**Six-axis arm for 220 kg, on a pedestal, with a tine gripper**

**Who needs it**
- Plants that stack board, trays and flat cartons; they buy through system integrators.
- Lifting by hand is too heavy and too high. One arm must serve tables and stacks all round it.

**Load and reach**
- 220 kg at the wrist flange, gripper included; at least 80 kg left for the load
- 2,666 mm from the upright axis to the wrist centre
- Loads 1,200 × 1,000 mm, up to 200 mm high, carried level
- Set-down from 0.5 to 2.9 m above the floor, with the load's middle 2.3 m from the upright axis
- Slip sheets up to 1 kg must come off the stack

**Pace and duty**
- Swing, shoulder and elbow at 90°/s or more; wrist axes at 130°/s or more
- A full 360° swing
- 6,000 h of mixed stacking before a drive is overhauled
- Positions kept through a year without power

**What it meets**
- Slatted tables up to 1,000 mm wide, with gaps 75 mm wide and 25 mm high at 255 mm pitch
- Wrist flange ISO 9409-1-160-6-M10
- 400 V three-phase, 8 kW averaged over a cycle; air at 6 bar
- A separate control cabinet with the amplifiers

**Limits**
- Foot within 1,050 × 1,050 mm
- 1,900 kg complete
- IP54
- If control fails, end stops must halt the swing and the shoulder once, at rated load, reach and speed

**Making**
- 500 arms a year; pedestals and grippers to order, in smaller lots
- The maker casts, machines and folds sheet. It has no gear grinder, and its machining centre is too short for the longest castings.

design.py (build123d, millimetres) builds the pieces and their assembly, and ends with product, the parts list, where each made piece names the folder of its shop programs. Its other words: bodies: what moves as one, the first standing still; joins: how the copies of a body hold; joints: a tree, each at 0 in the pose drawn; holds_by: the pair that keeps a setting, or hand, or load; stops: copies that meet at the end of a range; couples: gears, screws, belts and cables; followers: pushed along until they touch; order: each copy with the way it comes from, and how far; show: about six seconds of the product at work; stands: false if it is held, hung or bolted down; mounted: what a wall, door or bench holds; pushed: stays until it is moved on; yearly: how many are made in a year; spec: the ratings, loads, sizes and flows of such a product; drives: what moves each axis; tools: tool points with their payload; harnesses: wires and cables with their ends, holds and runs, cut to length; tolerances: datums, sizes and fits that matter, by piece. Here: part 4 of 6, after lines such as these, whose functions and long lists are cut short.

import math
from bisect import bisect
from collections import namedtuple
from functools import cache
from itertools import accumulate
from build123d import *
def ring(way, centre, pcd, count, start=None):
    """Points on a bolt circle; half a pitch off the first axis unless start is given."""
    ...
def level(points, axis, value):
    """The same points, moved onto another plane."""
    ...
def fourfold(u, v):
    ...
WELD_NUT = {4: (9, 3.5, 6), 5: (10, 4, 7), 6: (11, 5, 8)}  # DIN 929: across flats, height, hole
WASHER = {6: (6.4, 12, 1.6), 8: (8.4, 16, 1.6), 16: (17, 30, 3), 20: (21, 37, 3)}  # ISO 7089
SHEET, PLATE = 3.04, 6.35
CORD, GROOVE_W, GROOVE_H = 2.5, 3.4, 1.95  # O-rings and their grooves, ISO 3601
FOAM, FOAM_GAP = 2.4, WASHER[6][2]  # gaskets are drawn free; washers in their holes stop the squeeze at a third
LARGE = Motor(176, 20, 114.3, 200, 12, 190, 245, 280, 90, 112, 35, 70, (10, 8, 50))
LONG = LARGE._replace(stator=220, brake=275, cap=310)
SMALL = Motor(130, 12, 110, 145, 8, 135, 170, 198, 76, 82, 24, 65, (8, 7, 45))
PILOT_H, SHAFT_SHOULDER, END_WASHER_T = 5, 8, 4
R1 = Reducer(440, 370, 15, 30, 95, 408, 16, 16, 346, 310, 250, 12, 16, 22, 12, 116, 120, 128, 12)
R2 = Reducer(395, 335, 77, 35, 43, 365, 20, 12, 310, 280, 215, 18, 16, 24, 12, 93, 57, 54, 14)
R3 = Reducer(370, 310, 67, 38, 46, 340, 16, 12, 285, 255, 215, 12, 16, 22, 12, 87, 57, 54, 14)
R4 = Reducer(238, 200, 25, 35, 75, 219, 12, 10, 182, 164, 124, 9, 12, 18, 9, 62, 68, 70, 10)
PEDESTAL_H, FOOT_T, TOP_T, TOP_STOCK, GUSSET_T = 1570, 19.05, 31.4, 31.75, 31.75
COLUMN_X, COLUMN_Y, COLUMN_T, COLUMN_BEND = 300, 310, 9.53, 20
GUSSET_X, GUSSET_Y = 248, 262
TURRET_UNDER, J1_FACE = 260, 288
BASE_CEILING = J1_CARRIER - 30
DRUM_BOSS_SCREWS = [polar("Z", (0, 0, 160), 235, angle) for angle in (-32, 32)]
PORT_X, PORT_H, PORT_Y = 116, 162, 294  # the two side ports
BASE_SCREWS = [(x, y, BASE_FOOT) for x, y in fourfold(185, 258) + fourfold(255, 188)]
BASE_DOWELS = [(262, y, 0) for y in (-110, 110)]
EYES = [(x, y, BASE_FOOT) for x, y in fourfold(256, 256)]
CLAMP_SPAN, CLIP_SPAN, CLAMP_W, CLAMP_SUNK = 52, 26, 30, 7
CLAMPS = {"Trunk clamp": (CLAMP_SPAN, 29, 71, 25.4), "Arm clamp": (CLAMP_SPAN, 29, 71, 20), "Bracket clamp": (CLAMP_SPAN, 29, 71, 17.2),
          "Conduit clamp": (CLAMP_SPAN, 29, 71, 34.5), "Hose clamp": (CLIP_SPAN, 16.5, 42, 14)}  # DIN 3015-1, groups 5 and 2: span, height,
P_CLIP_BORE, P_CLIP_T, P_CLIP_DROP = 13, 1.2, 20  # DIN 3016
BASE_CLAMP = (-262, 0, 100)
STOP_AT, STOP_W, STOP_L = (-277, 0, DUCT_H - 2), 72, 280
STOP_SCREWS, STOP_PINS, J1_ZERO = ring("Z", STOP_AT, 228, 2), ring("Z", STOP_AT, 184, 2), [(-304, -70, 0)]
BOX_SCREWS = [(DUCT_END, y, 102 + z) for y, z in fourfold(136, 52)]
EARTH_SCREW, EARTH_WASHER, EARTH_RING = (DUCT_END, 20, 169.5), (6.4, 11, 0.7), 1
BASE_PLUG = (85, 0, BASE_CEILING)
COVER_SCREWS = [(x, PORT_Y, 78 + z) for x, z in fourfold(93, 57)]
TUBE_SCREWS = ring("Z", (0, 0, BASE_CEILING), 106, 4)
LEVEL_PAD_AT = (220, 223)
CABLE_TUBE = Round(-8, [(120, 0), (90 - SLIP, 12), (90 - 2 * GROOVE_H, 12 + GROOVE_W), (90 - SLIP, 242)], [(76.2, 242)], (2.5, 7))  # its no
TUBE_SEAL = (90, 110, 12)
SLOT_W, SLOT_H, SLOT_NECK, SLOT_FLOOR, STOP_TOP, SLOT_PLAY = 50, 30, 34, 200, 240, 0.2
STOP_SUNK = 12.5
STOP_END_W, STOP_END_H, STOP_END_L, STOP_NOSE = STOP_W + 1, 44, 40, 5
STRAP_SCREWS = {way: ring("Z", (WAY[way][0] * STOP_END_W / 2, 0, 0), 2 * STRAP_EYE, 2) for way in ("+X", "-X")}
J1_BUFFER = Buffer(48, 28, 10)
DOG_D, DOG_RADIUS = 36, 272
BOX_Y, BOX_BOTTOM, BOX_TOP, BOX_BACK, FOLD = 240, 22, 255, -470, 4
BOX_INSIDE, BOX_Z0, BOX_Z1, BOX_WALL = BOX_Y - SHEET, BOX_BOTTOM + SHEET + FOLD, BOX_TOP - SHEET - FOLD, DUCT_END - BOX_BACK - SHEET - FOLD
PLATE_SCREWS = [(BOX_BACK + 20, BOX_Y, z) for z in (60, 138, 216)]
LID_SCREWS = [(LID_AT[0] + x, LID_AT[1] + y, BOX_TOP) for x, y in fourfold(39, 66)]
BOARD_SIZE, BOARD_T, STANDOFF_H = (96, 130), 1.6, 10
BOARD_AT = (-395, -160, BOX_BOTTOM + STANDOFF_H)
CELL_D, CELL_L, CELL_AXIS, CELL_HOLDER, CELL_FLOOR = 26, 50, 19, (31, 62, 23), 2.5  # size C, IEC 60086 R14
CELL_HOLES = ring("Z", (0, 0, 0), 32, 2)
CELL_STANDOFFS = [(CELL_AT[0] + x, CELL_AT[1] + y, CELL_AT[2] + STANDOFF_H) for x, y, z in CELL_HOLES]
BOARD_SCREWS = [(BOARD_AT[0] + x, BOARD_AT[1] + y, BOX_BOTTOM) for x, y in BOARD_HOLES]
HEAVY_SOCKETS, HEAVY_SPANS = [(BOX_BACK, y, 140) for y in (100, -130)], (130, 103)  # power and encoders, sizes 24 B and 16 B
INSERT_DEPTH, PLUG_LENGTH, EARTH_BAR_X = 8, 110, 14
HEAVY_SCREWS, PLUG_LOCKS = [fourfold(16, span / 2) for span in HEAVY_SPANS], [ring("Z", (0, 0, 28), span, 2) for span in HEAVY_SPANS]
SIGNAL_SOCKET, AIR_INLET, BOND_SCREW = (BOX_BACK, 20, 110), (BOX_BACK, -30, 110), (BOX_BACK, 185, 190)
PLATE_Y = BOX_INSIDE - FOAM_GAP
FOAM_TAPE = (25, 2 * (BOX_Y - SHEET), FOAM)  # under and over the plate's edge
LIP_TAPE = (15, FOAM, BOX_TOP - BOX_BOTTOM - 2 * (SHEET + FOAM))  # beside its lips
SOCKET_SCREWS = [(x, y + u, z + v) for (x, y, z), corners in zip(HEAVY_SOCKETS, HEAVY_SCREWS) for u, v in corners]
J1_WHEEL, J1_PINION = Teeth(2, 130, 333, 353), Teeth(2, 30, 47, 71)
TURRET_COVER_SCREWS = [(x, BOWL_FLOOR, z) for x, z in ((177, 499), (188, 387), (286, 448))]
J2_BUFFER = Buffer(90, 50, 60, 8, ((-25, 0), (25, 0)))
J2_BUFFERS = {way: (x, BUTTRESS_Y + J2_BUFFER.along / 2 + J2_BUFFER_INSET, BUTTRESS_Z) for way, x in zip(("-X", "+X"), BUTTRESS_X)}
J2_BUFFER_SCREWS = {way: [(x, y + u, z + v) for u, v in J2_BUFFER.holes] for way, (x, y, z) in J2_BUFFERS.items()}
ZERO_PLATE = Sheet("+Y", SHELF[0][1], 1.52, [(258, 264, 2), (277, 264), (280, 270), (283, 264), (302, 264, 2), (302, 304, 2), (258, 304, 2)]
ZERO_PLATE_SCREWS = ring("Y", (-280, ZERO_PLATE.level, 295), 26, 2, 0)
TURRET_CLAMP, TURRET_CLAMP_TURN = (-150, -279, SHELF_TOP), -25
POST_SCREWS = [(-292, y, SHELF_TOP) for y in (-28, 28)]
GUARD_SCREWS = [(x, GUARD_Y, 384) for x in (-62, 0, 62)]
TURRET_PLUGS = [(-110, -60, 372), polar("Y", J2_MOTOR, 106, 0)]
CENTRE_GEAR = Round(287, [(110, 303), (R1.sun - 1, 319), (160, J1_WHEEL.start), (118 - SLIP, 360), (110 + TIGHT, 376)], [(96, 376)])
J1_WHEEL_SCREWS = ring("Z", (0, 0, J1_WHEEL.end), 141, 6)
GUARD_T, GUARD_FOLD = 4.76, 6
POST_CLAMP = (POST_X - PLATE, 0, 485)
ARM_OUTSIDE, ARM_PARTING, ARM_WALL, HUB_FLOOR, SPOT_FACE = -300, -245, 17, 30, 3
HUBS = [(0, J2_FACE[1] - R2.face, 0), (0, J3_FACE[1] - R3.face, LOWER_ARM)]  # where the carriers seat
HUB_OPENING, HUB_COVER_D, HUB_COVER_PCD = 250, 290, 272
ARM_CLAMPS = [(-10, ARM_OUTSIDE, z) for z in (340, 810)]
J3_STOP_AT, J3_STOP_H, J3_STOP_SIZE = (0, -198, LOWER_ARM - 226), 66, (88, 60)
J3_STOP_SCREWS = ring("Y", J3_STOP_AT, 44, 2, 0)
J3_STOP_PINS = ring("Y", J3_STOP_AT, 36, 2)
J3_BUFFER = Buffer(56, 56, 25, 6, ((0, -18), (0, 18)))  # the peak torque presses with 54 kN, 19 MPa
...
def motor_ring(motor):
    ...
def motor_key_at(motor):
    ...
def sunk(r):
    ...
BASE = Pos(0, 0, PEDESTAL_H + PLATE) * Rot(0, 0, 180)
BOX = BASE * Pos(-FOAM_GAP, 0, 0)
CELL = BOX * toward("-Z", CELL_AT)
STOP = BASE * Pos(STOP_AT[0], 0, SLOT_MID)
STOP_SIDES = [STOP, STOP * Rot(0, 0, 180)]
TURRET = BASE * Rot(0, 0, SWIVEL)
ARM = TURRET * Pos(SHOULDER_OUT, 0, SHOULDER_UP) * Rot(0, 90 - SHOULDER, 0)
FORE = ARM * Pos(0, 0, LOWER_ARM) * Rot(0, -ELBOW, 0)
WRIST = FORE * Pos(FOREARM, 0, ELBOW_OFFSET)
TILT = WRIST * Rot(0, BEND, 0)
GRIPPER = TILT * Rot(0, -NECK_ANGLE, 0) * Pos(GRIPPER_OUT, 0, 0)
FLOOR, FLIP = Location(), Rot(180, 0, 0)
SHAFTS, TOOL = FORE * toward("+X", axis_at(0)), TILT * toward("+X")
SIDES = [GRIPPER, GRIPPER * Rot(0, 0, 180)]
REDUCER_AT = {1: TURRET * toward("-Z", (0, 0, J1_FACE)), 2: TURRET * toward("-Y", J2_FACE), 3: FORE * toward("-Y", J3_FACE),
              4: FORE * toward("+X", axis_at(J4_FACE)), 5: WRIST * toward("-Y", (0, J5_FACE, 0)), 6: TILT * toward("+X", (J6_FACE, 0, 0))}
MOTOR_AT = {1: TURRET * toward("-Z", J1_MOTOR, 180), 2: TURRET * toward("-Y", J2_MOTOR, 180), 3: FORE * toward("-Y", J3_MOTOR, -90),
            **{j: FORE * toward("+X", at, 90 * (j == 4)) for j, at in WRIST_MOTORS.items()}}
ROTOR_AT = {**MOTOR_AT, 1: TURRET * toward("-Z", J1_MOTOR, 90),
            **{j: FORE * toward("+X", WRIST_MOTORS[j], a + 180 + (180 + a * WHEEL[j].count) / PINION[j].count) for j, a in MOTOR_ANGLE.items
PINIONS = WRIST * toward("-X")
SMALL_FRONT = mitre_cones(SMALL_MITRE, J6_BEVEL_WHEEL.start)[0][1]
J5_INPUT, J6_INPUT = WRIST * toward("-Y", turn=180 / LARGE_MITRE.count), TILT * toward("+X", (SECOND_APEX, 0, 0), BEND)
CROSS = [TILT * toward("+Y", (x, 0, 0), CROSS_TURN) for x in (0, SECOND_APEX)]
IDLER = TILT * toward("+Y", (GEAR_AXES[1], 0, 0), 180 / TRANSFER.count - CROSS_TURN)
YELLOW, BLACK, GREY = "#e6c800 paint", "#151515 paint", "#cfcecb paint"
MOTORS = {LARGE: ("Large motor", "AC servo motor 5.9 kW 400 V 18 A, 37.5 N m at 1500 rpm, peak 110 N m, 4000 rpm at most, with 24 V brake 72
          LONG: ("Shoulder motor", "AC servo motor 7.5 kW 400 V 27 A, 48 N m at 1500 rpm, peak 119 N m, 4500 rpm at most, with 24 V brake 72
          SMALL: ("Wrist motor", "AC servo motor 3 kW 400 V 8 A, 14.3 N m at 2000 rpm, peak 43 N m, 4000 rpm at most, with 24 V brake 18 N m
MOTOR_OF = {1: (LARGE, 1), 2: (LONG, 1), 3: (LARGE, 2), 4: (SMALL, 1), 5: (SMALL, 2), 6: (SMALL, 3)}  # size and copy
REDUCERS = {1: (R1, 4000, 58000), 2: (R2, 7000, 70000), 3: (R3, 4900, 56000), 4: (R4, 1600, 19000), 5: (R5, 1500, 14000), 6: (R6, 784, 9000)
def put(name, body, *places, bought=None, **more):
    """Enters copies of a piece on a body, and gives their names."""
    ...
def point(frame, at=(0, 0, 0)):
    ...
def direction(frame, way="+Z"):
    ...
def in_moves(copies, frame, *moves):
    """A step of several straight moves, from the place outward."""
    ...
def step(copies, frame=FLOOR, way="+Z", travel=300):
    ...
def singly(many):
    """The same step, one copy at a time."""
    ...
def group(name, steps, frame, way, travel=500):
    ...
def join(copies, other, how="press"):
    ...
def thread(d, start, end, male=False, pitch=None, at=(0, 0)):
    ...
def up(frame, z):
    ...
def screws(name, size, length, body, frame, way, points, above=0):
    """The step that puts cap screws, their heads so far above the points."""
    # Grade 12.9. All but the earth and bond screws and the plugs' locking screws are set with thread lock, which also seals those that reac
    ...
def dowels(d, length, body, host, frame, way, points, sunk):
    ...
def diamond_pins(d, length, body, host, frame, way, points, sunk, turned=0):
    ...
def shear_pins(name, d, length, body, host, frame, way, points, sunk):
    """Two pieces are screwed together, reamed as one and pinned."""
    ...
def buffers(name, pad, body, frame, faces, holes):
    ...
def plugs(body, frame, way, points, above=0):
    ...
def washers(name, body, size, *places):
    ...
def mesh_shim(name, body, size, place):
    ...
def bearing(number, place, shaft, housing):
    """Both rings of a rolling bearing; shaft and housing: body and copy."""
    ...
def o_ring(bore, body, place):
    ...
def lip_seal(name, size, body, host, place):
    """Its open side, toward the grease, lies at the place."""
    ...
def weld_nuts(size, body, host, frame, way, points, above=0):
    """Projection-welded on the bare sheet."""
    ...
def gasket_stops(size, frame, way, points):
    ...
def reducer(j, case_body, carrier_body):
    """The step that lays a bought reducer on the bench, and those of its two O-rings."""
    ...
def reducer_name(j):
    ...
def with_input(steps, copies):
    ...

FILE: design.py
def case_screws(j, length, body):
    r = REDUCERS[j][0]
    return screws(f"J{j} case screw", r.case_screw, length, body, REDUCER_AT[j], "+Z", ring("Z", (0, 0, r.thick - sunk(r)), r.case_pcd, r.case_count))


def motor(j, body, gear):
    """The steps that key a gear on a motor's shaft and screw the motor on."""
    size, at, shaft, rotor = MOTOR_OF[j][0], MOTOR_AT[j], ROTOR_AT[j], f"J{j} rotor"
    name, bought, grams = MOTORS[size]
    part = lambda which, share, on, place, finish=BLACK, **more: put(f"{name} {which}", on, place, bought=bought, material="steel", grams=round(share * grams), finish=finish, **more)
    return [*group(f"J{j} motor", [
        {"put": part("stator", 0.55, body, at) + part("brake", 0.15, body, at) + part("encoder", 0.02, body, at)
         + part("rotor", 0.28, rotor, shaft, "steel", threads=[thread(8, size.length, size.length - 20)])},
        step(put(f"{name} key", rotor, shaft * key_place(size.shaft, size.key, motor_key_at(size)), bought="DIN 6885 key {} x {} x {}".format(*size.key), material="steel"), shaft, "+X", 30),
        step(o_ring(motor_ring(size) + 1, body, up(at, -GROOVE_H / 2)), at, travel=90),
        step(gear, at, travel=90),
        step(put("Large end washer" if j < 4 else "Small end washer", rotor, up(shaft, size.length + 1)), at, travel=40),
        screws("Shaft end screw, thread lock", 8, 20, rotor, shaft, "+Z", [(0, 0, size.length + 1 + END_WASHER_T)])], at, "-Z", 400),
        screws(f"{name} screw", size.screw, 40 if j < 4 else 30, body, at, "-Z", ring("Z", (0, 0, -size.flange), size.pcd, 4))]


def clamp(name, body, place):
    """The steps that put a clamp's foot, and that close it over the conduit; and the hold that it makes."""
    span, height, length, bore = CLAMPS[name]
    grip = round(2 * height - CLAMP_SUNK)
    foot, cap = put(name, body, place, up(place, 2 * height) * FLIP, bought=f"DIN 3015 clamp half, bored to {bore}", material="PA6", finish="black plastic")
    closing = screws("Clamp screw" if span == CLAMP_SPAN else "Hose clamp screw", 6, grip + 9, body, place, "+Z", ring("Z", (0, 0, grip), span, 2))
    return ([step([foot], place, travel=40), step([cap], place, travel=40), step(closing["put"], place, travel=2 * height + 16)],
            {"by": foot, "at": point(place, (0, 0, height)), "along": direction(place, "+X")})


# ================================================================ sub-assemblies, in the order of assembly
PEDESTAL_TOP = up(BASE, -PLATE)
GUSSET_PLACES = [Rot(0, 0, a) * Pos(x, y, FOOT_T) for a, x, across in ((0, COLUMN_X, GUSSET_Y), (90, COLUMN_Y, GUSSET_X), (180, COLUMN_X, GUSSET_Y), (270, COLUMN_Y, GUSSET_X)) for y in (-across, across)]
PEDESTAL = [
    {"put": put("Foot plate", "ground", FLOOR)},
    step(join(put("Column half", "ground", up(FLOOR, FOOT_T)), "Foot plate-1", "weld")),  # MAG fillet and butt welds
    step(join(join(put("Column half", "ground", up(Rot(0, 0, 180), FOOT_T)), "Foot plate-1", "weld"), "Column half-1", "weld"), FLOOR, "+Y"),
    step([join(join(put("Gusset", "ground", at), "Foot plate-1", "weld"), f"Column half-{1 + (at.position.Y > 0)}", "weld")[0] for at in GUSSET_PLACES], travel=1600),
    step(join(join(put("Top plate", "ground", PEDESTAL_TOP), "Column half-1", "weld"), "Column half-2", "weld")),
    dowels(16, 40, "ground", "Top plate-1", PEDESTAL_TOP, "+Z", BASE_DOWELS[:1], 16), diamond_pins(16, 40, "ground", "Top plate-1", PEDESTAL_TOP, "+Z", BASE_DOWELS[1:], 16, 90),
    step(join(put("Base gasket", "ground", BASE), "Top plate-1", "glue")),  # self-adhesive
    step(put("Level pad", "ground", *[PEDESTAL_TOP * Pos(0, 0, PLATE * flip) * Rot(180 * flip, 0, a) * Pos(*LEVEL_PAD_AT) for flip in (0, 1) for a in (0, 180)]))]


def stop_end(k):
    at, pad = STOP_SIDES[k], "polyurethane pad {} x {} x {}, 95 Shore A".format(*J1_BUFFER)
    return group(f"stop end {k + 1}", [
        {"put": (block := put("J1 stop end", "ground", at))},
        step(join(put("J1 buffer", "ground", at * toward("-Y", (0, STOP_L / 2 - STOP_NOSE, 0)), bought=pad, material="rubber", finish="black rubber"), block[0], "glue"), at, "-Y", 20)], at, "+Y", 60)


CENTRE = ("centre gear", "J1 reducer centre gear-1")
SWIVEL_UNIT = [
    {"put": put("Turret", "turret", TURRET)},
    step(lip_seal("Cable tube seal", TUBE_SEAL, "turret", "Turret-1", up(TURRET, 379)), TURRET, "-Z"),
    *group("J1 reducer", [
        *with_input(reducer(1, "turret", "ground"),
                    put("J1 reducer centre bearing", "ground", up(TURRET, CENTRE_GEAR.start), bought=reducer_name(1), material="steel")
                    + put("J1 reducer centre gear", "centre gear", TURRET, bought=reducer_name(1), material="steel", grams=3000,
                          threads=[thread(8, J1_WHEEL.start, J1_WHEEL.start - 14, at=p[:2]) for p in J1_WHEEL_SCREWS])),
        step(put("J1 wheel", "centre gear", TURRET), TURRET),
        screws("J1 wheel screw, thread lock", 8, 25, "centre gear", TURRET, "+Z", J1_WHEEL_SCREWS, -9),
        step(bearing(6822, up(TURRET, 360), CENTRE, ("turret", "Turret-1")), TURRET)], TURRET, "-Z"),
    case_screws(1, 60, "turret"),
    step(join(put("J1 stop dog", "turret", TURRET * toward("-Z", (DOG_RADIUS, 0, TURRET_UNDER))), "Turret-1"), TURRET, "-Z", 100),
    *group("base", [  # the base stands on trestles, and the turret is lowered onto it
        {"put": put("Base", "ground", BASE)},
        step(put("Eyebolt", "ground", *[BASE * Pos(*p) for p in EYES], bought="eyebolt DIN 580 M24", finish=YELLOW, material="steel", threads=[thread(24, 0, -36, True)])),
        screws("Boss screw", 12, 16, "ground", BASE, "+Z", DRUM_BOSS_SCREWS),
        *group("J1 stop", [
            {"put": put("J1 stop block", "ground", BASE)},
            step(put("J1 stop slider", "stop slider", STOP), STOP, "+Y"),
            *stop_end(0), *stop_end(1),
            *[s for at in STOP_SIDES for s in (step(put("J1 stop strap", "ground", at), at, "+X", 40), screws("Strap screw", 16, 30, "ground", at, "+X", STRAP_SCREWS["+X"], PLATE))]], BASE, "+Z"),
        screws("J1 stop screw", 12, 25, "ground", BASE, "+Z", level(STOP_SCREWS, "Z", SLOT_FLOOR), -STOP_SUNK) | {"travel": 90},
        shear_pins("J1 stop dowel", 16, 32, "ground", "Base-1", BASE, "+Z", STOP_PINS, 15)], BASE, "-Z"),
    screws("Carrier screw", 16, 60, "ground", BASE, "-Z", ring("Z", (0, 0, BASE_CEILING), R1.out_pcd, R1.out_count)),
    plugs("ground", BASE, "-Z", [BASE_PLUG]),
    *group("cable tube", [{"put": put("Cable tube", "ground", up(BASE, BASE_CEILING))},
                          step(o_ring(85.5, "ground", up(BASE, BASE_CEILING + 12 + GROOVE_W / 2)))], BASE, "-Z"),
    screws("Cable tube screw", 5, 16, "ground", BASE, "-Z", TUBE_SCREWS, 8),
    plugs("turret", TURRET, "+Z", TURRET_PLUGS[:1]), plugs("turret", TURRET, "+Y", TURRET_PLUGS[1:]),
    *motor(1, "turret", put("J1 pinion", "J1 rotor", ROTOR_AT[1]))]


def input_gear(j):
    return put(f"J{j} reducer input gear", f"J{j} rotor", ROTOR_AT[j], bought=reducer_name(j), material="steel", grams=500)


def close_hub(hub, r):
    x, y, z = hub
    return [screws("Carrier screw", 16, 60, "lower arm", ARM, "-Y", ring("Y", hub, r.out_pcd, r.out_count), HUB_FLOOR),
            plugs("lower arm", ARM, "-Y", [(x, y - HUB_FLOOR - SPOT_FACE, z)]),
            step(put("Hub cover", "lower arm", ARM * toward("-Y", (x, ARM_OUTSIDE, z))), ARM, "-Y", 50),
            screws("Cover screw", 6, 12, "lower arm", ARM, "-Y", ring("Y", (x, ARM_OUTSIDE, z), HUB_COVER_PCD, 6), SHEET)]


SHOULDER_UNIT = [
    *group("J2 reducer", reducer(2, "turret", "lower arm"), TURRET, "-Y"), case_screws(2, 45, "turret"),
    *buffers("J2 buffer", J2_BUFFER, "turret", TURRET, J2_BUFFERS, J2_BUFFER_SCREWS),
    step(put("Lower arm", "lower arm", ARM), ARM, "-Y"), *close_hub(HUBS[0], R2),
    step(put("Turret cover", "turret", TURRET), TURRET, "+Y"), screws("Cover screw", 6, 12, "turret", TURRET, "+Y", TURRET_COVER_SCREWS, SHEET),
    step(join(put("Name plate", "turret", TURRET), "Turret cover-1", "glue"), TURRET, "+Y", 60),  # self-adhesive
    *motor(2, "turret", input_gear(2)),
    step(join(put("J3 stop dowel", "lower arm", up(ARM * toward("+Y", J3_STOP_PINS[0]), -16), bought="hardened dowel ISO 8734 12 m6 x 32", material="steel"), "Lower arm-1"), ARM, "+Y", 40),
    diamond_pins(12, 32, "lower arm", "Lower arm-1", ARM, "+Y", J3_STOP_PINS[1:], 16, 90),
    step(put("J3 stop block", "lower arm", ARM), ARM, "+Y"),
    screws("J3 stop screw", 16, 75, "lower arm", ARM, "+Y", J3_STOP_SCREWS, J3_STOP_H - 17),
    *buffers("J3 buffer", J3_BUFFER, "lower arm", ARM, J3_BUFFERS, J3_BUFFER_SCREWS)]

ELBOW_UNIT = [
    *group("elbow", [
        {"put": put("Elbow housing", "forearm", FORE)},
        *group("forearm tube", [{"put": put("Forearm tube", "forearm", SHAFTS)},
                                step(lip_seal("Gearbox seal", GEARBOX_SEAL, "forearm", "Forearm tube-1", up(SHAFTS, GEARBOX_FRONT - 4)), SHAFTS, "-Z")], SHAFTS, "+Z"),  # on flange sealant
        screws("Forearm screw", 12, 50, "forearm", FORE, "-X", level(FOREARM_SCREWS, "X", GEARBOX_FLOOR)),
        *group("J4 drive", [{"put": put("J4 shaft", "J4 shaft", SHAFTS)},
                            step(join(put("Seal track", "J4 shaft", SHAFTS, bought="hardened inner ring IR 60 x 68 x 25, ground without lead", material="steel"), "J4 shaft-1"), SHAFTS, "-Z"),
                            step(bearing(6912, up(SHAFTS, 247), ("J4 shaft", "J4 shaft-1"), ("forearm", "Elbow housing-1")), SHAFTS, "-Z"),
                            step(join(put("J4 wheel", "J4 shaft", SHAFTS), "J4 shaft-1"), SHAFTS, "-Z")], SHAFTS, "-Z", 1200),
        step(lip_seal("J4 shaft seal", J4_SEAL, "forearm", "Forearm tube-1", up(SHAFTS, J4_SEAL_FACE) * FLIP), SHAFTS),
        *[plugs("forearm", SHAFTS, way, [at], -1) for way, at in FOREARM_PLUGS.items()], plugs("forearm", SHAFTS, "+X", [FOREARM_VENT], -1.5),
        *group("J5 drive", [{"put": put("J5 shaft", "J5 shaft", SHAFTS)},
                            step(bearing(6908, up(SHAFTS, 202), ("J5 shaft", "J5 shaft-1"), ("J4 shaft", "J4 wheel-1")), SHAFTS, "-Z"),
                            step(join(put("J5 wheel", "J5 shaft", SHAFTS), "J5 shaft-1"), SHAFTS, "-Z")], SHAFTS, "-Z", 1350),
        *group("J6 drive", [{"put": put("J6 shaft", "J6 shaft", SHAFTS)},
                            step(bearing(6004, up(SHAFTS, 160), ("J6 shaft", "J6 shaft-1"), ("J5 shaft", "J5 wheel-1")), SHAFTS, "-Z"),
                            step(join(put("J6 wheel", "J6 shaft", SHAFTS), "J6 shaft-1"), SHAFTS, "-Z"),
                            step(bearing(6805, up(SHAFTS, 126), ("J6 shaft", "J6 wheel-1"), ("forearm", "Motor plate-1")), SHAFTS, "-Z")], SHAFTS, "-Z", 1350),
        step(washers("Gearbox shim", "forearm", (30, 37, 1), up(SHAFTS, 125)), SHAFTS, "-Z"),
        dowels(6, 20, "forearm", "Elbow housing-1", FORE, "-X", GEARBOX_DOWELS[:1], 10), diamond_pins(6, 20, "forearm", "Elbow housing-1", FORE, "-X", GEARBOX_DOWELS[1:], 10),
        in_moves(put("Motor plate", "forearm", FORE), FORE, (-20, 0, 0), (0, 0, 400)),  # on flange sealant
        screws("Gearbox screw", 6, 25, "forearm", FORE, "-X", GEARBOX_SCREWS, MOTOR_PLATE_T - 7),
        plugs("forearm", FORE, "+Y", ELBOW_PLUGS),
        *group("J3 reducer", reducer(3, "forearm", "lower arm"), FORE, "-Y"), case_screws(3, 45, "forearm")], FORE, "+Y"),
    *close_hub(HUBS[1], R3)]


def bevel_input(j, place, apex, wheel, front):
    """A wrist reducer with the mitre wheel on its input shaft; apex and front are measured along that shaft."""
    body, back = f"J{j} input", wheel.outside[-1][1]
    shaft = put(f"J{j} reducer input shaft", body, up(place, apex), bought=reducer_name(j), material="steel", grams=300, threads=[thread(5, front + 0.5 - apex, front + 14.5 - apex)])
    return [*with_input(reducer(j, *{5: ("wrist", "tilt"), 6: ("tilt", "flange")}[j]), shaft),
            step(mesh_shim(f"J{j} mitre shim", body, MITRE_SHIM[j], up(place, back)), place, "-Z"),
            step(put(f"J{j} bevel wheel", body, place), place, "-Z"),
            step(washers(f"J{j} mitre washer", body, MITRE_WASHER[j], up(place, front - 2)), place, "-Z"),
            screws("Mitre screw, thread lock", 5, 12, body, place, "-Z", [(0, 0, front - 2)])]


def cross_shaft(k, housing):
    body = f"cross shaft {k + 1}"
    return [step(mesh_shim("Cross shaft shim", housing[0], CROSS_SHIM, up(CROSS[k], CROSS_FLOOR)), CROSS[k]),
            *group(body, [{"put": (shaft := put("Cross shaft", body, CROSS[k]))},
                          step(bearing(6007, up(CROSS[k], CROSS_BEARING), (body, shaft[0]), housing), CROSS[k])], CROSS[k], "+Z", 200)]


def transfer_gear(k):
    body = f"cross shaft {k + 1}"
    keys = [CROSS[k] * key_place(TRANSFER_BLANK.inside[0][0], CROSS_KEY, CROSS_KEY_AT, turned) for turned in CROSS_KEY_TURNS]
    return [*[step(put("Transfer key", body, at, bought="DIN 6885 key {} x {} x {}".format(*CROSS_KEY), material="steel"), at, travel=8) for at in keys],
            step(put("Transfer gear", body, CROSS[k]), CROSS[k])]


J5_PINION_ON, J6_PINION_ON = ("J5 shaft", "J5 bevel pinion-1"), ("J6 shaft", "J6 bevel pinion-1")
CHEEK_SHAFTS = [(CROSS[0], "cross shaft 1", "Cross shaft-1"), (IDLER, "idler", "Idler gear-1"), (CROSS[1], "cross shaft 2", "Cross shaft-2")]
WRIST_UNIT = [
    *group("wrist", [
        {"put": put("Wrist body", "wrist", WRIST)},
        step(join(put("Seal ring", "wrist", WRIST * toward("+Y")), "Wrist body-1"), WRIST, "+Y"),
        step(put("Cartridge shim", "wrist", up(PINIONS, CARTRIDGE_FLOOR)), PINIONS),
        *group("bevel pinions", [
            {"put": put("J5 bevel pinion", "J5 shaft", PINIONS)},
            step(bearing(6908, up(PINIONS, 45), J5_PINION_ON, ("wrist", "Bearing cartridge-1")), PINIONS),
            step(put("Pinion spacer", "J5 shaft", PINIONS), PINIONS),
            step(put("Bearing cartridge", "wrist", PINIONS), PINIONS),
            step(bearing(6908, up(PINIONS, 87), J5_PINION_ON, ("wrist", "Bearing cartridge-1")), PINIONS),
            step(put("Tab washer", "J5 shaft", up(PINIONS, 99), bought="tab washer MB 8, DIN 5406", material="steel"), PINIONS),
            step(put("Lock nut", "J5 shaft", up(PINIONS, 99 + TAB_T), bought="lock nut KM 8, M40x1.5", material="steel", threads=[thread(40, 0, 9, pitch=1.5)]), PINIONS),
            step(mesh_shim("Pinion shim", "J5 shaft", PINION_SHIM, up(PINIONS, PINION_BEARING_END)), PINIONS, "-Z"),
            *group("J6 bevel pinion", [{"put": put("J6 bevel pinion", "J6 shaft", PINIONS)},
                                       step(bearing(5903, up(PINIONS, PINION_BEARING), J6_PINION_ON, J5_PINION_ON), PINIONS)], PINIONS, "-Z"),
            step(mesh_shim("Pinion back shim", "J5 shaft", PINION_BACK_SHIM, up(PINIONS, 136 - MESH_SHIM)), PINIONS),
            step(bearing(6803, up(PINIONS, 136), J6_PINION_ON, J5_PINION_ON), PINIONS),
            step(join(put("Circlip", "J6 shaft", up(PINIONS, 141.05), bought="circlip DIN 471 17 x 1", material="spring steel", flexible=True), "J6 bevel pinion-1", "snap"), PINIONS),
            *[step(join(put(f"J{j} sleeve", f"J{j} shaft", up(SHAFTS, SLEEVE_AT[j])), f"J{j} bevel pinion-1", "glue"), PINIONS) for j in (6, 5)]], PINIONS, "+Z"),  # retaining compound
        screws("Cartridge screw", 5, 16, "wrist", PINIONS, "+Z", CARTRIDGE_SCREWS),
        *cross_shaft(0, ("wrist", "Wrist body-1")),
        *group("J5 reducer", bevel_input(5, J5_INPUT, -J5_FACE, J5_BEVEL_WHEEL, MITRE_RECESS[1]), WRIST, "-Y"), case_screws(5, 30, "wrist"),
        *[plugs("wrist", WRIST, way, [at], -0.5) for way, at in WRIST_PLUGS.items()],
        step(put("Tilt housing", "tilt", TILT), TILT, "+Y"),
        step(lip_seal("Tilt seal", TILT_SEAL, "tilt", "Tilt housing-1", TILT * toward("-Y", (0, TILT_SEAL_AT + TILT_SEAL[2], 0))), TILT, "+Y"),
        step(bearing(6816, TILT * toward("+Y", (0, SEAL_RING.outside[0][1], 0)), ("wrist", "Wrist body-1"), ("tilt", "Tilt housing-1")), TILT, "+Y"),
        step(put("Tilt cheek", "tilt", TILT), TILT, "-Y"),
        screws("J5 carrier screw", 12, 30, "tilt", TILT, "-Y", J5_OUT_SCREWS, -12),
        screws("Cheek screw", 12, 35, "tilt", TILT, "-Y", level(CHEEK_SCREWS, "Y", FAR_CHEEK_OUTSIDE), -12), shear_pins("Shear pin", 12, 40, "tilt", "Tilt housing-1", TILT, "-Y", CHEEK_DOWELS, 20),
        *[plugs("tilt", TILT, way, [at], -0.5) for way, at in [*TILT_PLUGS.items(), ("-Z", CHEEK_PLUG)]],
        *cross_shaft(1, ("tilt", "Tilt housing-1")),
        *transfer_gear(0), *transfer_gear(1),
        dowels(12, 50, "tilt", "Tilt housing-1", TILT, "+Y", [IDLER_PIN], 15),
        step(washers("Idler shim", "tilt", (12, 17, 2), up(IDLER, GEAR_FLOOR)), IDLER),
        *group("idler", [{"put": put("Idler gear", "idler", IDLER)},
                         *[step(bearing(6001, up(IDLER, z), ("tilt", "Dowel 12-1"), ("idler", "Idler gear-1")), IDLER, way) for z, way in ((90, "-Z"), (102, "+Z"))]], IDLER, "+Z"),
        step(washers("Idler shim", "tilt", (12, 17, 2), up(IDLER, COVER_FACE - 2)), IDLER),
        *[s for at, body, copy in CHEEK_SHAFTS[::2] for s in (step(washers("Cover shim", body, (15, 21, 1), up(at, COVER_FACE)), at),
                                                         step(bearing(6202, up(at, COVER_FACE + 1), (body, copy), ("tilt", "Gear cover-1")), at))],
        diamond_pins(6, 20, "tilt", "Tilt housing-1", TILT, "+Y", GEAR_COVER_DOWELS, 10),
        step(put("Gear cover", "tilt", TILT), TILT, "+Y"),  # on flange sealant
        screws("Gearbox screw", 6, 25, "tilt", TILT, "+Y", GEAR_COVER_SCREWS, COVER_TOP - COVER_FACE - 7),
        plugs("tilt", TILT, "+Y", [GEAR_COVER_PLUG]),
        *group("J6 reducer", bevel_input(6, J6_INPUT, J6_FACE - SECOND_APEX, J6_BEVEL_WHEEL, SMALL_FRONT), TOOL, "+Z"), case_screws(6, 25, "tilt"),
        diamond_pins(8, 16, "flange", "J6 reducer carrier-1", TOOL, "+Z", [J6_OUT_DOWEL], 8),
        step(put("Tool flange", "flange", TOOL), TOOL),
        screws("Flange screw", 10, 20, "flange", TOOL, "+Z", J6_OUT_SCREWS, -FLANGE_SUNK),
        *group("J4 reducer", with_input(reducer(4, "forearm", "wrist"), put("J4 reducer input gear", "J4 shaft", SHAFTS, bought=reducer_name(4), material="steel", grams=1400)), WRIST, "-X"),
        screws("J4 carrier screw", 12, 120, "wrist", WRIST, "-X", J4_OUT_SCREWS, R4.face + R4.back)], WRIST, "+X"),
    *[in_moves([screw], SHAFTS, (0, 0, 58), out) for screw, out in zip(case_screws(4, 45, "forearm")["put"], ring("Z", (0, 0, 0), 500, R4.case_count))],
    *[s for j in (4, 5, 6) for s in motor(j, "forearm", put(f"J{j} pinion", f"J{j} rotor", ROTOR_AT[j]))],
    *motor(3, "forearm", input_gear(3))]


def bulkheads(body, frame, way, points, wall):
    """An electric and an air feed-through, each with its nut."""
    fittings = zip(("Signal feed-through", "Air feed-through"), ("M12 5-pole panel feed-through, M16x1.5", "push-in bulkhead union 8 mm, M16x1.5"), points)
    return [step([put(name, body, frame * toward(way, p), bought=bought, material="brass", finish="nickel", threads=[thread(16, 0, -16, True, 1.5)])[0] for name, bought, p in fittings], frame, way, 40),
            *singly(step(put("Panel nut", body, *[up(frame * toward(way, p), -wall - 4) for p in points], bought="panel nut M16x1.5", material="brass", finish="nickel", threads=[thread(16, 0, 4, pitch=1.5)]), frame * toward(way), "-Z", 60))]


DRESS_BRACKET = FORE * toward("+X", DRESS_CLIP, DRESS_TURN)
CLAMP_STEPS, (BASE_HOLD, POST_HOLD, SHELF_HOLD, LOW_HOLD, HIGH_HOLD, ELBOW_HOLD, BRACKET_HOLD, DRESS_HOLD, WRIST_HOLD, CHEEK_HOLD, GRIPPER_HOLD) = zip(
    clamp("Trunk clamp", "ground", BASE * toward("-Z", BASE_CLAMP)), clamp("Trunk clamp", "turret", TURRET * toward("-X", POST_CLAMP, 90)),
    clamp("Arm clamp", "turret", TURRET * toward("+Z", TURRET_CLAMP, TURRET_CLAMP_TURN)), *[clamp("Arm clamp", "lower arm", ARM * toward("-Y", at, 90)) for at in ARM_CLAMPS],
    clamp("Arm clamp", "forearm", FORE * toward("+X", ELBOW_CLAMP, ELBOW_CLAMP_ANGLE + 90)), clamp("Bracket clamp", "forearm", FORE * toward("+Y", BRACKET_CLAMP, 180)),
    clamp("Conduit clamp", "forearm", DRESS_BRACKET * toward("+Y", CONDUIT_CLAMP, -DRESS_RISE)), clamp("Conduit clamp", "wrist", WRIST * toward("-Y", WRIST_CLIP, 90)),
    clamp("Hose clamp", "tilt", TILT * toward("-Y", CHEEK_CLIP)), clamp("Hose clamp", "flange", GRIPPER * toward("+Z", GRIPPER_CLIP, 90)))
SOCKET_PLACES = [BOX * toward("-X", p, 180) for p in HEAVY_SOCKETS]
SOCKET_KINDS = [("Power socket", "heavy-duty modular bulkhead socket 24 B, 500 V, 9 poles of 40 A and 24 of 16 A, leading PE contact with earth and screen bar", 450),
                ("Base socket", "heavy-duty bulkhead socket 16 B, 40 poles, 500 V 16 A, leading PE contact with earth and screen bar", 300)]
BOND_FACE = SHEET + WELD_NUT[6][1] + EARTH_WASHER[2]
FITTINGS = [
    step(put("Clamp post", "turret", TURRET), TURRET, "-X"), screws("Bracket screw", 8, 20, "turret", TURRET, "+Z", POST_SCREWS, PLATE),
    step(put("Zero plate", "turret", TURRET), TURRET, "+Y", 200), screws("Zero plate screw", 4, 8, "turret", TURRET, "+Y", ZERO_PLATE_SCREWS, ZERO_PLATE.t),
    in_moves(put("Motor guard", "turret", TURRET), TURRET, (-8, 0, 0), (0, 0, 400)),
    step(put("P clip", "turret", *[up(TURRET * toward("+Y", p), GUARD_T) for p in GUARD_SCREWS[::2]], bought=f"P-clip DIN 3016, {P_CLIP_BORE} x 20", material="steel", finish="black rubber"), TURRET, "+Y"),
    screws("Sheet screw", 8, 16, "turret", TURRET, "+Y", GUARD_SCREWS[::2], GUARD_T + P_CLIP_T), screws("Sheet screw", 8, 16, "turret", TURRET, "+Y", GUARD_SCREWS[1:2], GUARD_T),
    *group("elbow bracket", [{"put": put("Elbow bracket", "forearm", FORE)}, weld_nuts(6, "forearm", "Elbow bracket-1", FORE, "-Y", BRACKET_CLAMP_SCREWS, SHEET),
                             *bulkheads("forearm", FORE, "+X", [TOOL_SOCKET, TOOL_AIR], SHEET)], FORE, "+Y"),
    screws("Cover screw", 6, 12, "forearm", FORE, "+Y", BRACKET_SCREWS, SHEET),
    step(put("Conduit bracket", "forearm", DRESS_BRACKET), FORE, "+X", 60), screws("Conduit bracket screw", 6, 16, "forearm", FORE, "+X", DRESS_CLIP_SCREWS, GUARD_T),
    step(put("Box gasket", "ground", BASE), BASE, "-X"), gasket_stops(8, BASE, "-X", BOX_SCREWS), gasket_stops(6, BASE, "-X", [EARTH_SCREW]),

    *group("connector box", [
        {"put": put("Connector box", "ground", BOX)},
        *[step(join(put("Box side", "ground", BOX * Pos(0, y)), "Connector box-1", "weld"), BOX, way) for way, y in (("+Y", 0), ("-Y", -BOX_Y - BOX_INSIDE))],  # sealing welds, ground flush
        weld_nuts(6, "ground", "Connector box-1", BOX, "-Z", LID_SCREWS, SHEET),
        step(join(put("Standoff", "ground", *[BOX * Pos(*p) for p in BOARD_SCREWS], bought=f"STANDOFF M3x{STANDOFF_H}"), "Connector box-1"), BOX, "-Z", 20),
        *singly(step(join(put("Foam tape", "ground", *[BOX * Pos(BOX_BACK + FOAM_TAPE[0] / 2, 0, z) for z in (BOX_BOTTOM + SHEET + FOAM / 2, BOX_TOP - SHEET - FOAM / 2)],
                              bought=f"self-adhesive closed-cell EPDM tape {FOAM_TAPE[0]} x {FOAM}", material="foam", finish="black rubber"), "Connector box-1", "glue"), BOX, "-X")),
        *[step(join(put("Lip tape", "ground", BOX * Pos(BOX_BACK + LIP_TAPE[0] / 2, s * (BOX_INSIDE - FOAM / 2), (BOX_BOTTOM + BOX_TOP) / 2),
                        bought=f"self-adhesive closed-cell EPDM tape {LIP_TAPE[0]} x {FOAM}", material="foam", finish="black rubber"), f"Box side-{k}", "glue"), BOX, "-X") for k, s in ((1, 1), (2, -1))],
        step(put("Battery board", "ground", BOX * Pos(*BOARD_AT)), BOX, "-X"),
        screws("Board screw", 3, 8, "ground", BOX, "+Z", BOARD_SCREWS, STANDOFF_H + BOARD_T)], BOX, "-X"),
    *[in_moves([copy], BOX, (-18, 0, 0), (0, 0, 40), (-200, 0, 0)) for copy in screws("Sheet screw", 8, 16, "ground", BOX, "-X", BOX_SCREWS, SHEET)["put"]],
    step(put("Earth lock washer", "ground", up(BOX * toward("-X", EARTH_SCREW), SHEET), bought="serrated lock washer DIN 6798 A 6.4", material="spring steel", finish="zinc steel"), BOX, "-X", 20),
    screws("Earth screw", 6, 16, "ground", BOX, "-X", [EARTH_SCREW], SHEET + EARTH_WASHER[2] + EARTH_RING),  # on a masked spot; it earths the box and the base
    in_moves(join(put("Duct seal", "ground", BASE), "Base-1", "glue"), BASE, (150, 0, 0), (0, 0, -250)),
    *[step(join(put("Edge bush", "ground", BASE * toward(way, (0, 0, BASE_CEILING + z)), bought="push-in edge bush for 3 inch tube", material="PA6", finish="black plastic"), "Cable tube-1"), BASE, way, 40)
      for way, z in (("-Z", CABLE_TUBE.start), ("+Z", CABLE_TUBE.outside[-1][1]))],
    *[foot for foot, *closing in CLAMP_STEPS[:7]], *[s for foot, *closing in CLAMP_STEPS[:7] for s in closing],
    step(put("Lid gasket", "ground", BOX), BOX, travel=30), gasket_stops(6, BOX, "+Z", LID_SCREWS),
    *group("lid", [
        {"put": put("Box lid", "ground", BOX)},
        step(join(put("Standoff", "ground", *[BOX * toward("-Z", p) for p in CELL_STANDOFFS]), "Box lid-1"), BOX, travel=20),
        step(put("Cell holder", "ground", CELL, bought="holder for one C cell, with sprung contacts and leads", material="PP", finish="black plastic"), CELL, travel=40),
        screws("Board screw", 3, 8, "ground", CELL, "+Z", CELL_HOLES, CELL_FLOOR),
        step(join(put("Backup cell", "ground", CELL, bought="primary lithium thionyl chloride cell ER26500, 3.6 V 8.5 Ah", material="steel", finish="light grey plastic", grams=52), "Cell holder-1", "snap"), CELL, travel=40)], BOX, "+Z", 80),
    screws("Cover screw", 6, 12, "ground", BOX, "+Z", LID_SCREWS, SHEET + FOAM_GAP),
    *group("connector plate", [
        {"put": put("Connector plate", "ground", BOX)},  # its lips lie in non-setting sealant
        step(join(put("Hood", "ground", BOX), "Connector plate-1", "weld"), BOX, "-X"),  # stitch welds
        weld_nuts(4, "ground", "Connector plate-1", BOX, "+X", SOCKET_SCREWS, SHEET),
        *[weld_nuts(5, "ground", "Connector plate-1", BOX, way, level(PLATE_SCREWS, "Y", y), SHEET) for way, y in (("-Y", PLATE_Y), ("+Y", -PLATE_Y))],
        weld_nuts(6, "ground", "Connector plate-1", BOX, "+X", [BOND_SCREW], SHEET),
        step(put("Earth lock washer", "ground", up(BOX * toward("+X", BOND_SCREW), SHEET + WELD_NUT[6][1])), BOX, "+X", 20),
        screws("Bond screw", 6, 10, "ground", BOX, "+X", [BOND_SCREW], BOND_FACE + EARTH_RING),
        *[step(put(name, "ground", at, bought=bought, material="aluminium", finish="grey paint", grams=grams, threads=[thread(5, z, z - 14, at=(x, y)) for x, y, z in locks]), BOX, "-X")
          for (name, bought, grams), at, locks in zip(SOCKET_KINDS, SOCKET_PLACES, PLUG_LOCKS)],
        screws("Socket screw", 4, 12, "ground", BOX, "-X", SOCKET_SCREWS, 4),
        *bulkheads("ground", BOX, "-X", [SIGNAL_SOCKET, AIR_INLET], SHEET)], BOX, "-X"),
    *[s for way, sign in (("+Y", 1), ("-Y", -1)) for s in (
        screws("Plate screw", 5, 12, "ground", BOX, way, level(PLATE_SCREWS, "Y", sign * BOX_Y)),
        step(put("Cover gasket", "ground", BASE * Rot(0, 0, 90 - 90 * sign)), BASE, way), gasket_stops(6, BASE, way, level(COVER_SCREWS, "Y", sign * PORT_Y)),
        step(put("Side cover", "ground", BASE * Rot(0, 0, 90 - 90 * sign) * Pos(0, FOAM_GAP)), BASE, way),
        screws("Cover screw", 6, 12, "ground", BASE, way, level(COVER_SCREWS, "Y", sign * PORT_Y), SHEET + FOAM_GAP))],
    *group("pedestal", PEDESTAL, FLOOR, "-Z"),  # the pedestal stands, and a crane lowers the robot onto it
    *[in_moves([copy], BASE, (0, 0, 100), (-x / 5, y / 8, 0), (0, 0, 75), (0, 2 * y, 0))
      for copies in (put("Base washer", "ground", *[BASE * Pos(*p) for p in BASE_SCREWS], bought="ISO7089 M20"),
                     screws("Base screw", 20, 80, "ground", BASE, "+Z", BASE_SCREWS, 3)["put"]) for copy, (x, y, z) in zip(copies, BASE_SCREWS)],
    step(put("Power plug", "ground", SOCKET_PLACES[0], bought="heavy-duty EMC hood plug 24 B, top entry, screw locking", material="aluminium", finish="grey paint", grams=550)
         + put("Cabinet plug", "ground", SOCKET_PLACES[1], bought="heavy-duty EMC hood plug 16 B, top entry, screw locking", material="aluminium", finish="grey paint", grams=400), BASE, "-X"),
    *[screws("Locking screw", 5, 20, "ground", at, "+Z", locks, 8) for at, locks in zip(SOCKET_PLACES, PLUG_LOCKS)]]


def jaw(k, body, devices):
    """The steps that build a jaw on its rods; devices: what each tine carries."""
    at = SIDES[k]
    tines = [at * Pos(x, 0, 0) for x in TINES]
    carrying = [(tine, name) for tine, name in zip(tines, devices) if name]
    kinds = {"Suction stem": "sprung suction stem M18x1, stroke 90", "Sensor": "optical distance sensor M18x1, 24 V", "Feeler switch": "whisker limit switch M18x1, 24 V"}
    rod_washers = lambda y: step(put("Rod washer", body, *[at * toward("+Y", (x, y, ROD_Z)) for x in ROD_X], bought="ISO7089 M16"), at, "+Y", 30)  # 300 HV
    steps = [step(put("Guide rod", body, *[at * toward("-Y", (x, RAIL_Y - WASHER[16][2], ROD_Z)) for x in ROD_X]), at, "+Y", 800),
             rod_washers(RAIL_Y - WASHER[16][2]),
             step(put("Rail", body, at), at, "+Y"),
             step(join(put(f"Grommet {GROMMET_BORES[k]}", body, at * toward("+Y", RAIL_EYES[k]), bought=f"slit cable grommet 36 x {GROMMET_BORES[k]}", material="rubber NBR", finish="black rubber"), f"Rail-{k + 1}"), at, "+Y"),
             rod_washers(RAIL_OUTSIDE), screws("Rod screw", 16, 50, body, at, "+Y", [(x, RAIL_OUTSIDE, ROD_Z) for x in ROD_X], WASHER[16][2]),  # 90 kN keep the joint shut up to 400 N m
             screws("Frame screw", 8, 30, body, at, "+Y", [(CYLINDER_X, RAIL_OUTSIDE, ROD_Z)]),
             step(put("Tine", body, *tines), at, "+Y", 500),
             screws("Tine screw", 8, 20, body, at, "+Y", [(t + x, y, z) for t in TINES for x, y, z in TINE_SCREWS]),
             step(put("Holder", body, *[tine for tine, name in carrying]), at, "+Y"),
             screws("Holder screw", 5, 12, body, at, "+Y", [(t + x, y, z) for t, name in zip(TINES, devices) if name for x, y, z in HOLDER_SCREWS], HOLDER_T)]
    for tine, name in carrying:
        eye = tine * toward("-Z", HOLDER_EYE)
        steps.append(step(device := put(name, body, eye, bought=kinds[name], material="brass", finish="nickel", grams=150, threads=[thread(18, 0, -22, True, 1)]), eye, travel=60))
        steps.append(step(put("Stem nut", body, up(eye, -HOLDER_T - 4), bought="lock nut M18x1", material="brass", finish="nickel", threads=[thread(18, 0, 4, pitch=1)]), eye, "-Z", 40))
        if name == "Suction stem":
            steps.append(step(join(put("Suction cup", body, up(eye, SUCTION_STEM.outside[-1][1]), bought="suction cup 32", material="rubber NBR", finish="black rubber"), device[0]), eye, travel=30))
    return steps


def beam(k, body):
    at = SIDES[k]
    ram = at * toward("+Y", (CYLINDER_X, BEAM_Y - BEAM_T, ROD_Z))
    cylinder = f"pneumatic cylinder ISO 15552, bore 40, stroke {STROKE}, 6 bar, long rod, with two position sensors"
    return group(f"beam {k + 1}", [
        {"put": (plate := put("Beam", "flange", at))},
        step(join(put("Guide bush", "flange", *[at * toward("+Y", (s * x, BEAM_Y, ROD_Z)) for x in ROD_X for s in (1, -1)], bought="flanged plain bush 25.4 x 32 x 34", material="sintered bronze"), plate[0]), at, "+Y"),
        step(put("Jaw cylinder", "flange", ram, bought=cylinder, material="aluminium", finish="aluminium", grams=1500, threads=[thread(6, 0, -16, at=p) for p in fourfold(19, 19)])
             + put("Jaw piston rod", body, ram, bought=cylinder, material="steel", finish="chrome", grams=1100, threads=[thread(8, PISTON_OUT, PISTON_OUT - 20)]), at, "-Y", 700),
        screws("Cylinder screw", 6, 30, "flange", at, "+Y", CYLINDER_SCREWS)], GRIPPER, "-Z")


GRIPPER_UNIT = [
    diamond_pins(10, 24, "flange", "Tool flange-1", TOOL, "+Z", [TOOL_DOWEL], 12),
    *group("neck", [{"put": put("Gripper adapter", "flange", TOOL)},
                    step(join(put("Gripper neck", "flange", TILT), "Gripper adapter-1", "weld"), TOOL),  # TIG fillet welds
                    step(join(put("Bridge", "flange", GRIPPER), "Gripper neck-1", "weld"), GRIPPER, "-Z"),
                    *singly(step(join(put("Adapter bush", "flange", *[TOOL * Pos(*p) for p in TOOL_SCREWS]), "Gripper adapter-1"), TOOL, travel=25))], TOOL, "+Z"),
    *singly(screws("Tool screw", 10, 45, "flange", TOOL, "+Z", TOOL_SCREWS, ADAPTER_BUSH.outside[-1][1])),
    *beam(0, "left jaw"), *beam(1, "right jaw"),
    screws("Frame screw", 8, 30, "flange", GRIPPER, "+Z", BRIDGE_SCREWS, BRIDGE_T),
    *[dowels(8, 30, "flange", f"Beam-{2 - k}", GRIPPER, "+Z", BRIDGE_DOWELS[k::2], 15) for k in (0, 1)],
    step(join(put("Pointer", "flange", up(GRIPPER * toward("-X", POINTER_AT), -POINTER_SUNK)), "Beam-1", "glue"), GRIPPER, "-X", 40),  # retaining compound
    step(put("End plate", "flange", GRIPPER), GRIPPER, "+X", 500), screws("End plate screw", 8, 25, "flange", GRIPPER, "+Z", END_SCREWS, END_T),
    step(put("Outrigger rod", "flange", *[at * toward("+Y", (OUTRIGGER_X, 0, OUTRIGGER_Z)) for at in SIDES]), GRIPPER, "+Y", 1200),
    *[s for at in SIDES for s in (
        step(put("Set screw", "flange", *[at * toward("+X", (OUTRIGGER_X + OUTRIGGER_D / 2 + 16, y, OUTRIGGER_Z)) for y in (-BEAM_MID, BEAM_MID)], bought="ISO4026 M8x16"), at, "+X", 25),
        step(put("Side block", "flange", *[at * Pos(x, 0, 0) for x in (-OUTRIGGER_X, OUTRIGGER_X)]), at, "+Y"),
        step(put("Set screw", "flange", *[at * Pos(x, SIDE_Y - BLOCK_T / 2, OUTRIGGER_Z + OUTRIGGER_D / 2 + 16) for x in (-OUTRIGGER_X, OUTRIGGER_X)]), at, "+Z", 30),
        step(put("Side plate", "flange", at), at, "+Y"), screws("Side plate screw", 8, 25, "flange", at, "+Y", SIDE_SCREWS, SIDE_T))],
    *singly(step(put("Valve block", "flange", GRIPPER * Pos(*VALVES_AT), bought="valve terminal 24 V, two bistable 5/2 valves on pilot-operated check plates, a gauge and a vacuum ejector", material="aluminium", finish=BLACK, grams=1200)
                 + put("Signal box", "flange", GRIPPER * Pos(*SIGNAL_BOX_AT), bought="sensor and actuator box 24 V, M12 ports", material="aluminium", finish="light grey paint", grams=600), GRIPPER, "+Z", 60)),
    screws("Deck screw", 6, 16, "flange", GRIPPER, "+Z", UNIT_SCREWS, 5),
    *group("deck", [{"put": put("Deck", "flange", GRIPPER)}, step(put("Deck stop", "flange", GRIPPER), GRIPPER),
                    screws("Cover screw", 6, 12, "flange", GRIPPER, "-Z", DECK_STOP_SCREWS, DECK.t)], GRIPPER, "-Z"),
    screws("Deck screw", 6, 16, "flange", GRIPPER, "-Z", DECK_SCREWS, DECK.t),
    *jaw(0, "left jaw", [None, "Sensor", None, "Sensor", None]),
    *jaw(1, "right jaw", ["Suction stem", "Suction stem", "Feeler switch", "Suction stem", "Suction stem"]),
    step(join(put("Tool plug", "forearm", FORE * toward("+X", TOOL_SOCKET), bought="M12 5-pole plug in a push-on protective boot", material="PVC", finish="grey plastic"), "Signal feed-through-1"), FORE, "+X", 40),
    *[foot for foot, *closing in CLAMP_STEPS[7:]], *[s for foot, *closing in CLAMP_STEPS[7:] for s in closing]]


# ================================================================ wiring
# The cabinet (not drawn) holds the six amplifiers, the brake outputs and the two-channel stop circuit, which cuts the drives and drops the brakes.
#   400 V three-phase, 27 A to the shoulder motor, 18 A to each large motor and 8 A to each wrist motor: amplifiers, Power socket, single cores of harness Arm in its sleeves.
#   24 V, 1.3 A to each large brake and 0.9 A to each small one: brake outputs, Power socket, two more cores to each motor's plug.
#   5 V, 0.1 A to each encoder, with its serial pair: Base socket, harness Encoders, fuse on the Battery board, harness Arm.
#   3.6 V, 0.1 mA to each encoder while the 5 V is off: the Backup cell under the Box lid (14,000 hours), harness Cell, fuse and diodes on the Battery board.
#   The cell is changed with the power off: the board's 1 F capacitor keeps the encoders for half an hour after it goes.
#   24 V, 1 A with a CAN pair, and air at 6 bar, to the gripper: feed-throughs at the base and the elbow, harnesses Arm and Dress pack.
#   The Signal box switches the Valve block and reads the two sensors, the feeler and the cylinders' sensors: harnesses Valves, Left jaw, Right jaw and Cylinder lead.
#   Earth: the Power socket's leading PE contact and its earth bar; from there a core to the leading earth contact of each motor's plug, and wires to the Earth screw and the plate's Bond screw.
#   Screens: every signal in the arm has one; those of the encoders go over pin 7, the board's chassis net and its screws to the box and the Base socket's bar.
def end(copy, by, frame, at, way, **more):
    return {"on": copy, "by": by, "at": point(frame, at), "out": direction(frame, way), **more}


def place(frame, at, way, **more):
    return {"at": point(frame, at), "along": direction(frame, way), **more}


def led(frame, *points):
    return [point(frame, p) for p in points]


def sleeved(*via):
    return {"via": list(via), "cover": "sleeve"}


def hose(a, b, d=6, colour="blue"):
    return {"kind": f"{colour} PU hose", "d": d, "from": a, "to": b}


def tool_cable(a, b):
    return {"kind": "4x0.34 screened robot cable, twisted pairs", "d": 6.3, "from": a, "to": b,
            "cores": [[net, str(k), str(k), colour, amps] for k, (net, colour, amps) in enumerate((("+24V", "red", 1), ("0V", "black", 1), ("CAN_H", "white", 0.05), ("CAN_L", "blue", 0.05)), 2)]}


def sensor_cable(a, b):
    return {"kind": "3x0.25 robot cable", "d": 4.5, "from": a, "to": b, "cores": [["+24V", "1", "1", "brown", 0.1], ["0V", "3", "3", "blue", 0.1], [b, "4", "4", "black", 0.02]]}


def feed_throughs(k, frame, points, way, name):
    """The plug and the hose on one side of a pair of feed-throughs."""
    signal, air = (frame * toward(way, p) for p in points)
    return {name + " signals": end(f"Signal feed-through-{k}", "M12 5", signal, (0, 0, 16), "+Z"), name + " air": end(f"Air feed-through-{k}", "fitting", air, (0, 0, 16), "+Z")}


def contacts(k, count, earths):
    """The crimp contacts behind a base socket, in rows of three, and the terminals of its earth bar."""
    at, rows = SOCKET_PLACES[k], math.ceil(count / 3)
    pins = {str(n + 1): point(at, (8 * (n % 3) - 12, 10 * (n // 3 - (rows - 1) / 2), -INSERT_DEPTH)) for n in range(count)}
    bar = {f"PE{n + 1}": point(at, (EARTH_BAR_X, 12 * (n - (earths - 1) / 2), -INSERT_DEPTH)) for n in range(earths)}
    return end(SOCKET_KINDS[k][0] + "-1", "ferrule", at, (0, 0, -INSERT_DEPTH), "-Z", pins=pins | bar)


# Each motor's plug, and its contacts for U, V, W, earth, brake plus and brake minus; the inserts are U V W PE + - (M40), 1 2 PE 4 5 6 (M23) and 1 to 6 with PE (M17).
MOTOR_PLUGS = {LONG: ("M40 6", ("U", "V", "W", "PE", "+", "-")), LARGE: ("M23 6", ("1", "2", "6", "PE", "4", "5")), SMALL: ("M17 7", ("1", "2", "3", "PE", "4", "5"))}


def motor_ends(j):
    size, k = MOTOR_OF[j]
    hosts = [f"{MOTORS[size][0]} {part}-{k}" for part in (("brake", "brake") if size is SMALL else ("stator", "encoder"))]
    angled = {"M40 6": {"exit": direction(TURRET, "-Z")}}
    return {f"{name} {j}": end(host, by, MOTOR_AT[j], *mouth, keyed="by its length and label", **angled.get(by, {}))
            for name, host, by, mouth in zip(("motor", "encoder"), hosts, (MOTOR_PLUGS[size][0], "M17 8"), motor_sockets(size))}


def motor_cores(j):
    size = MOTOR_OF[j][0]
    mm2, amps, brake = {LONG: (10, 27, 1.3), LARGE: (4, 18, 1.3), SMALL: (1.5, 8, 0.9)}[size]
    phases = [(f"J{j}_{net}", 3 * j - 3 + k, mm2, colour, amps) for k, (net, colour) in enumerate(zip("UVW", ("brown", "black", "grey")), 1)]
    pair = [(f"J{j}_BRAKE{sign}", 16 + 2 * j + k, 0.75, colour, brake) for k, (sign, colour) in enumerate(zip("+-", ("red", "blue")), 1)]
    return [[net, f"power.{source}", f"motor {j}.{pin}", f"{area} mm2 {colour} PTFE flex 600 V", load]
            for (net, source, area, colour, load), pin in zip([*phases, ("PE", f"PE{j}", mm2, "green-yellow", 0), *pair], MOTOR_PLUGS[size][1])]


def encoder_cable(j):
    return {"kind": "7x0.14 PTFE screened torsion robot cable, twisted pairs", "d": 4.8, "from": f"board {j}", "to": f"encoder {j}",  # the seventh is the screen's drain wire
            "cores": [[net, str(k), str(k), colour, 0.1 if k < 3 else 0.01] for k, (net, colour) in enumerate(zip(encoder_nets(j), ("red", "black", "blue", "white", "orange", "grey", "green")), 1)]}


def encoder_nets(j):
    return ["+5V", "GND", f"SD{j}_P", f"SD{j}_N", f"BAT{j}", "GND", "CHASSIS"]


AXES = range(1, 7)
LINK_NETS = ["+5V_IN", "GND", *[net for j in AXES for net in encoder_nets(j)[2:4]], "CHASSIS"]
P_CLIP_HOLDS = [place(TURRET, (x, y + GUARD_T + P_CLIP_BORE / 2 + 1.2 * P_CLIP_T, z - P_CLIP_DROP), "+X", by=f"P clip-{k}") for k, (x, y, z) in enumerate(GUARD_SCREWS[::2], 1)]
ARM_HARNESS = {
    "name": "Arm", "after": "Bracket clamp-1",
    "ends": {"power": contacts(0, 30, 8), "earth": end("Earth screw-1", "ring M6", BOX * Pos(-SHEET - EARTH_WASHER[2], 0, 0), EARTH_SCREW, "+Y", row=direction(BOX, "-X")),
             "bond": end("Bond screw-1", "ring M6", BOX * Pos(BOND_FACE, 0, 0), BOND_SCREW, "-Z", row=direction(BOX, "+X")),
             **{f"board {j}": {"board": "Battery board-1", "ref": f"J{j}", "keyed": "by its label"} for j in AXES},
             **{name: plug for j in AXES for name, plug in motor_ends(j).items()},
             **feed_throughs(2, BOX, [SIGNAL_SOCKET, AIR_INLET], "+X", "base"), **feed_throughs(1, FORE, [TOOL_SOCKET, TOOL_AIR], "-X", "elbow")},
    "holds": {"base": BASE_HOLD, "post": POST_HOLD, "shelf": SHELF_HOLD, "low": LOW_HOLD, "high": HIGH_HOLD, "elbow": ELBOW_HOLD, "bracket": BRACKET_HOLD,
              "guard 1": P_CLIP_HOLDS[0], "guard 2": P_CLIP_HOLDS[1], "encoders": place(BOX, (-385, -75, 118), "+Y"), "wrist motors": place(FORE, (112, 148, 115), (-1, 0, 6))},
    "runs": [{"via": ["power", 280, "base"], "cover": "ties"}, ["power", 185, *led(BOX, (-355, 95, 200), (-405, 115, 170)), "earth"], ["power", 150, *led(BOX, (-405, 135, 125), (-435, 180, 125)), "bond"],
             ["base signals", 210, "base"], ["base air", 250, "base"],
             *[[f"board {j}", 75 + 15 * j, "encoders"] for j in AXES], ["encoders", 165, "base"],
             # Through J1 the cores lie loose in a slack sleeve, and fill an eighth of the tube. The 490 that run along the axis twist by 370 degrees a metre,
             # which cables up to 4.8 across bear; so the motors have single cores (4.6 at most, good for 740), and no cables.
             sleeved("base", 1145, *led(BASE, (-110, 0, 68), (-25, 0, 110), (0, 0, 200), (0, 0, 450)), *led(TURRET, (-30, 0, 590), (-136, 0, 650), (-245, 0, 590)), "post"),
             sleeved("post", 465, *led(TURRET, (-268, 40, 395), (-265, 130, 385), (-262, 165, 470), (-225, 160, 555)), "motor 1"),
             ["post", 520, *led(TURRET, (-268, 40, 410), (-250, 110, 410), (-235, 135, 500), (-205, 150, 630)), "encoder 1"],
             sleeved("post", 500, *led(TURRET, (-265, 45, 385), (-230, 185, 362), (-155, 286, 362)), "guard 1", 125, "guard 2"),
             sleeved("guard 2", 350, *led(TURRET, (135, 292, 385), (172, 235, 460)), "motor 2"),
             ["guard 2", 375, *led(TURRET, (135, 309, 400), (130, 314, 520), (145, 310, 610)), "encoder 2"],
             sleeved("post", 445, *led(TURRET, (-278, -35, 385), (-288, -130, 345), (-250, -220, 341)), "shelf",
                     1045, *led(TURRET, (40, -360, 350), (250, -400, 430), (320, -385, 620)), *led(ARM, (20, -345, 170)), "low", 472, "high",
                     850, *led(ARM, (0, -345, 960), (30, -365, 1120)), *led(FORE, (200, -335, 190), (290, -230, 215)), "elbow",
                     315, *led(FORE, (325, 0, 75), (300, 85, 52)), "bracket"),
             ["elbow", 320, *led(FORE, (280, -20, 85), (215, 20, 65), (180, 35, 15)), "elbow signals"],
             ["elbow", 280, *led(FORE, (280, -35, 85), (230, -10, 55), (215, 0, 5)), "elbow air"],
             sleeved("bracket", 480, *led(FORE, (130, 110, 10), (125, 115, -110), (105, 115, -205), (45, 115, -225)), "motor 3"),
             ["bracket", 425, *led(FORE, (135, 125, 10), (115, 175, -100), (55, 205, -170)), "encoder 3"],
             sleeved("bracket", 150, *led(FORE, (145, 120, 65)), "wrist motors"),
             *[sleeved("wrist motors", length, *led(FORE, *way), f"{plug} {j}")
               for j, lengths, way in ((4, (560, 580), [(105, 150, 330), (95, 100, 420), (85, -20, 420)]), (5, (260, 280), [(95, 145, 270)]), (6, (122, 145), [(85, 142, 158)]))
               for plug, length in zip(("motor", "encoder"), lengths)]],
    "wires": [["PE", "power.PE7", "earth.1", "10 mm2 green-yellow PTFE flex 600 V"], ["PE", "power.PE8", "bond.1", "10 mm2 green-yellow PTFE flex 600 V"], *[core for j in AXES for core in motor_cores(j)]],
    "cables": [*map(encoder_cable, AXES), tool_cable("base signals", "elbow signals") | {"kind": "4x0.34 PTFE screened torsion robot cable, twisted pairs", "d": 4.8},
               hose("base air", "elbow air", 8, "red")]}
ENCODER_LINK = {
    "name": "Encoders", "after": "Bracket clamp-1", "ends": {"socket": contacts(1, len(LINK_NETS) - 1, 1), "board": {"board": "Battery board-1", "ref": "J7"}}, "runs": [["socket", 190, "board"]],
    "cables": [{"kind": "15x0.25 screened cable, twisted pairs", "from": "socket", "to": "board",
                "cores": [[net, "PE1" if net == "CHASSIS" else str(k), str(k), ("red", "black")[k - 1] if k < 3 else ("white", "blue")[k % 2], 0.6 if k < 3 else 0.01] for k, net in enumerate(LINK_NETS, 1)]}]}
CELL_LEAD = {  # its slack lets the lid lie beside the hatch
    "name": "Cell", "after": "@lid",
    "ends": {"holder": end("Cell holder-1", "lead", CELL, (0, CELL_HOLDER[1] / 2, 10), "+Y"), "board": {"board": "Battery board-1", "ref": "BT1"}},
    "holds": {"roof": place(BOX, (-410, -20, BOX_TOP - SHEET - 1.8), "+Y", by="tape", on="Connector box-1")},
    "runs": [sleeved("holder", 240, *led(BOX, (-380, 90, 236), (-358, 60, 232), (-400, 42, 228), (-436, 26, 234)), "roof", 275, *led(BOX, (-415, -70, 235), (-423, -100, 170)), "board")],
    "wires": [["CELL", "holder.1", "board.1", "AWG22 red", 0.001], ["GND", "holder.2", "board.2", "AWG22 black", 0.001]]}


def port(box, k, by):
    at, size, ports = (VALVES_AT, VALVES_SIZE, VALVE_PORTS) if box == "Valve block" else (SIGNAL_BOX_AT, SIGNAL_BOX_SIZE, SIGNAL_PORTS)
    return end(box + "-1", by, GRIPPER * Pos(*at), (ports[k][0], -size[1] / 2 - 12, ports[k][1]), "-Y", keyed="by its label")
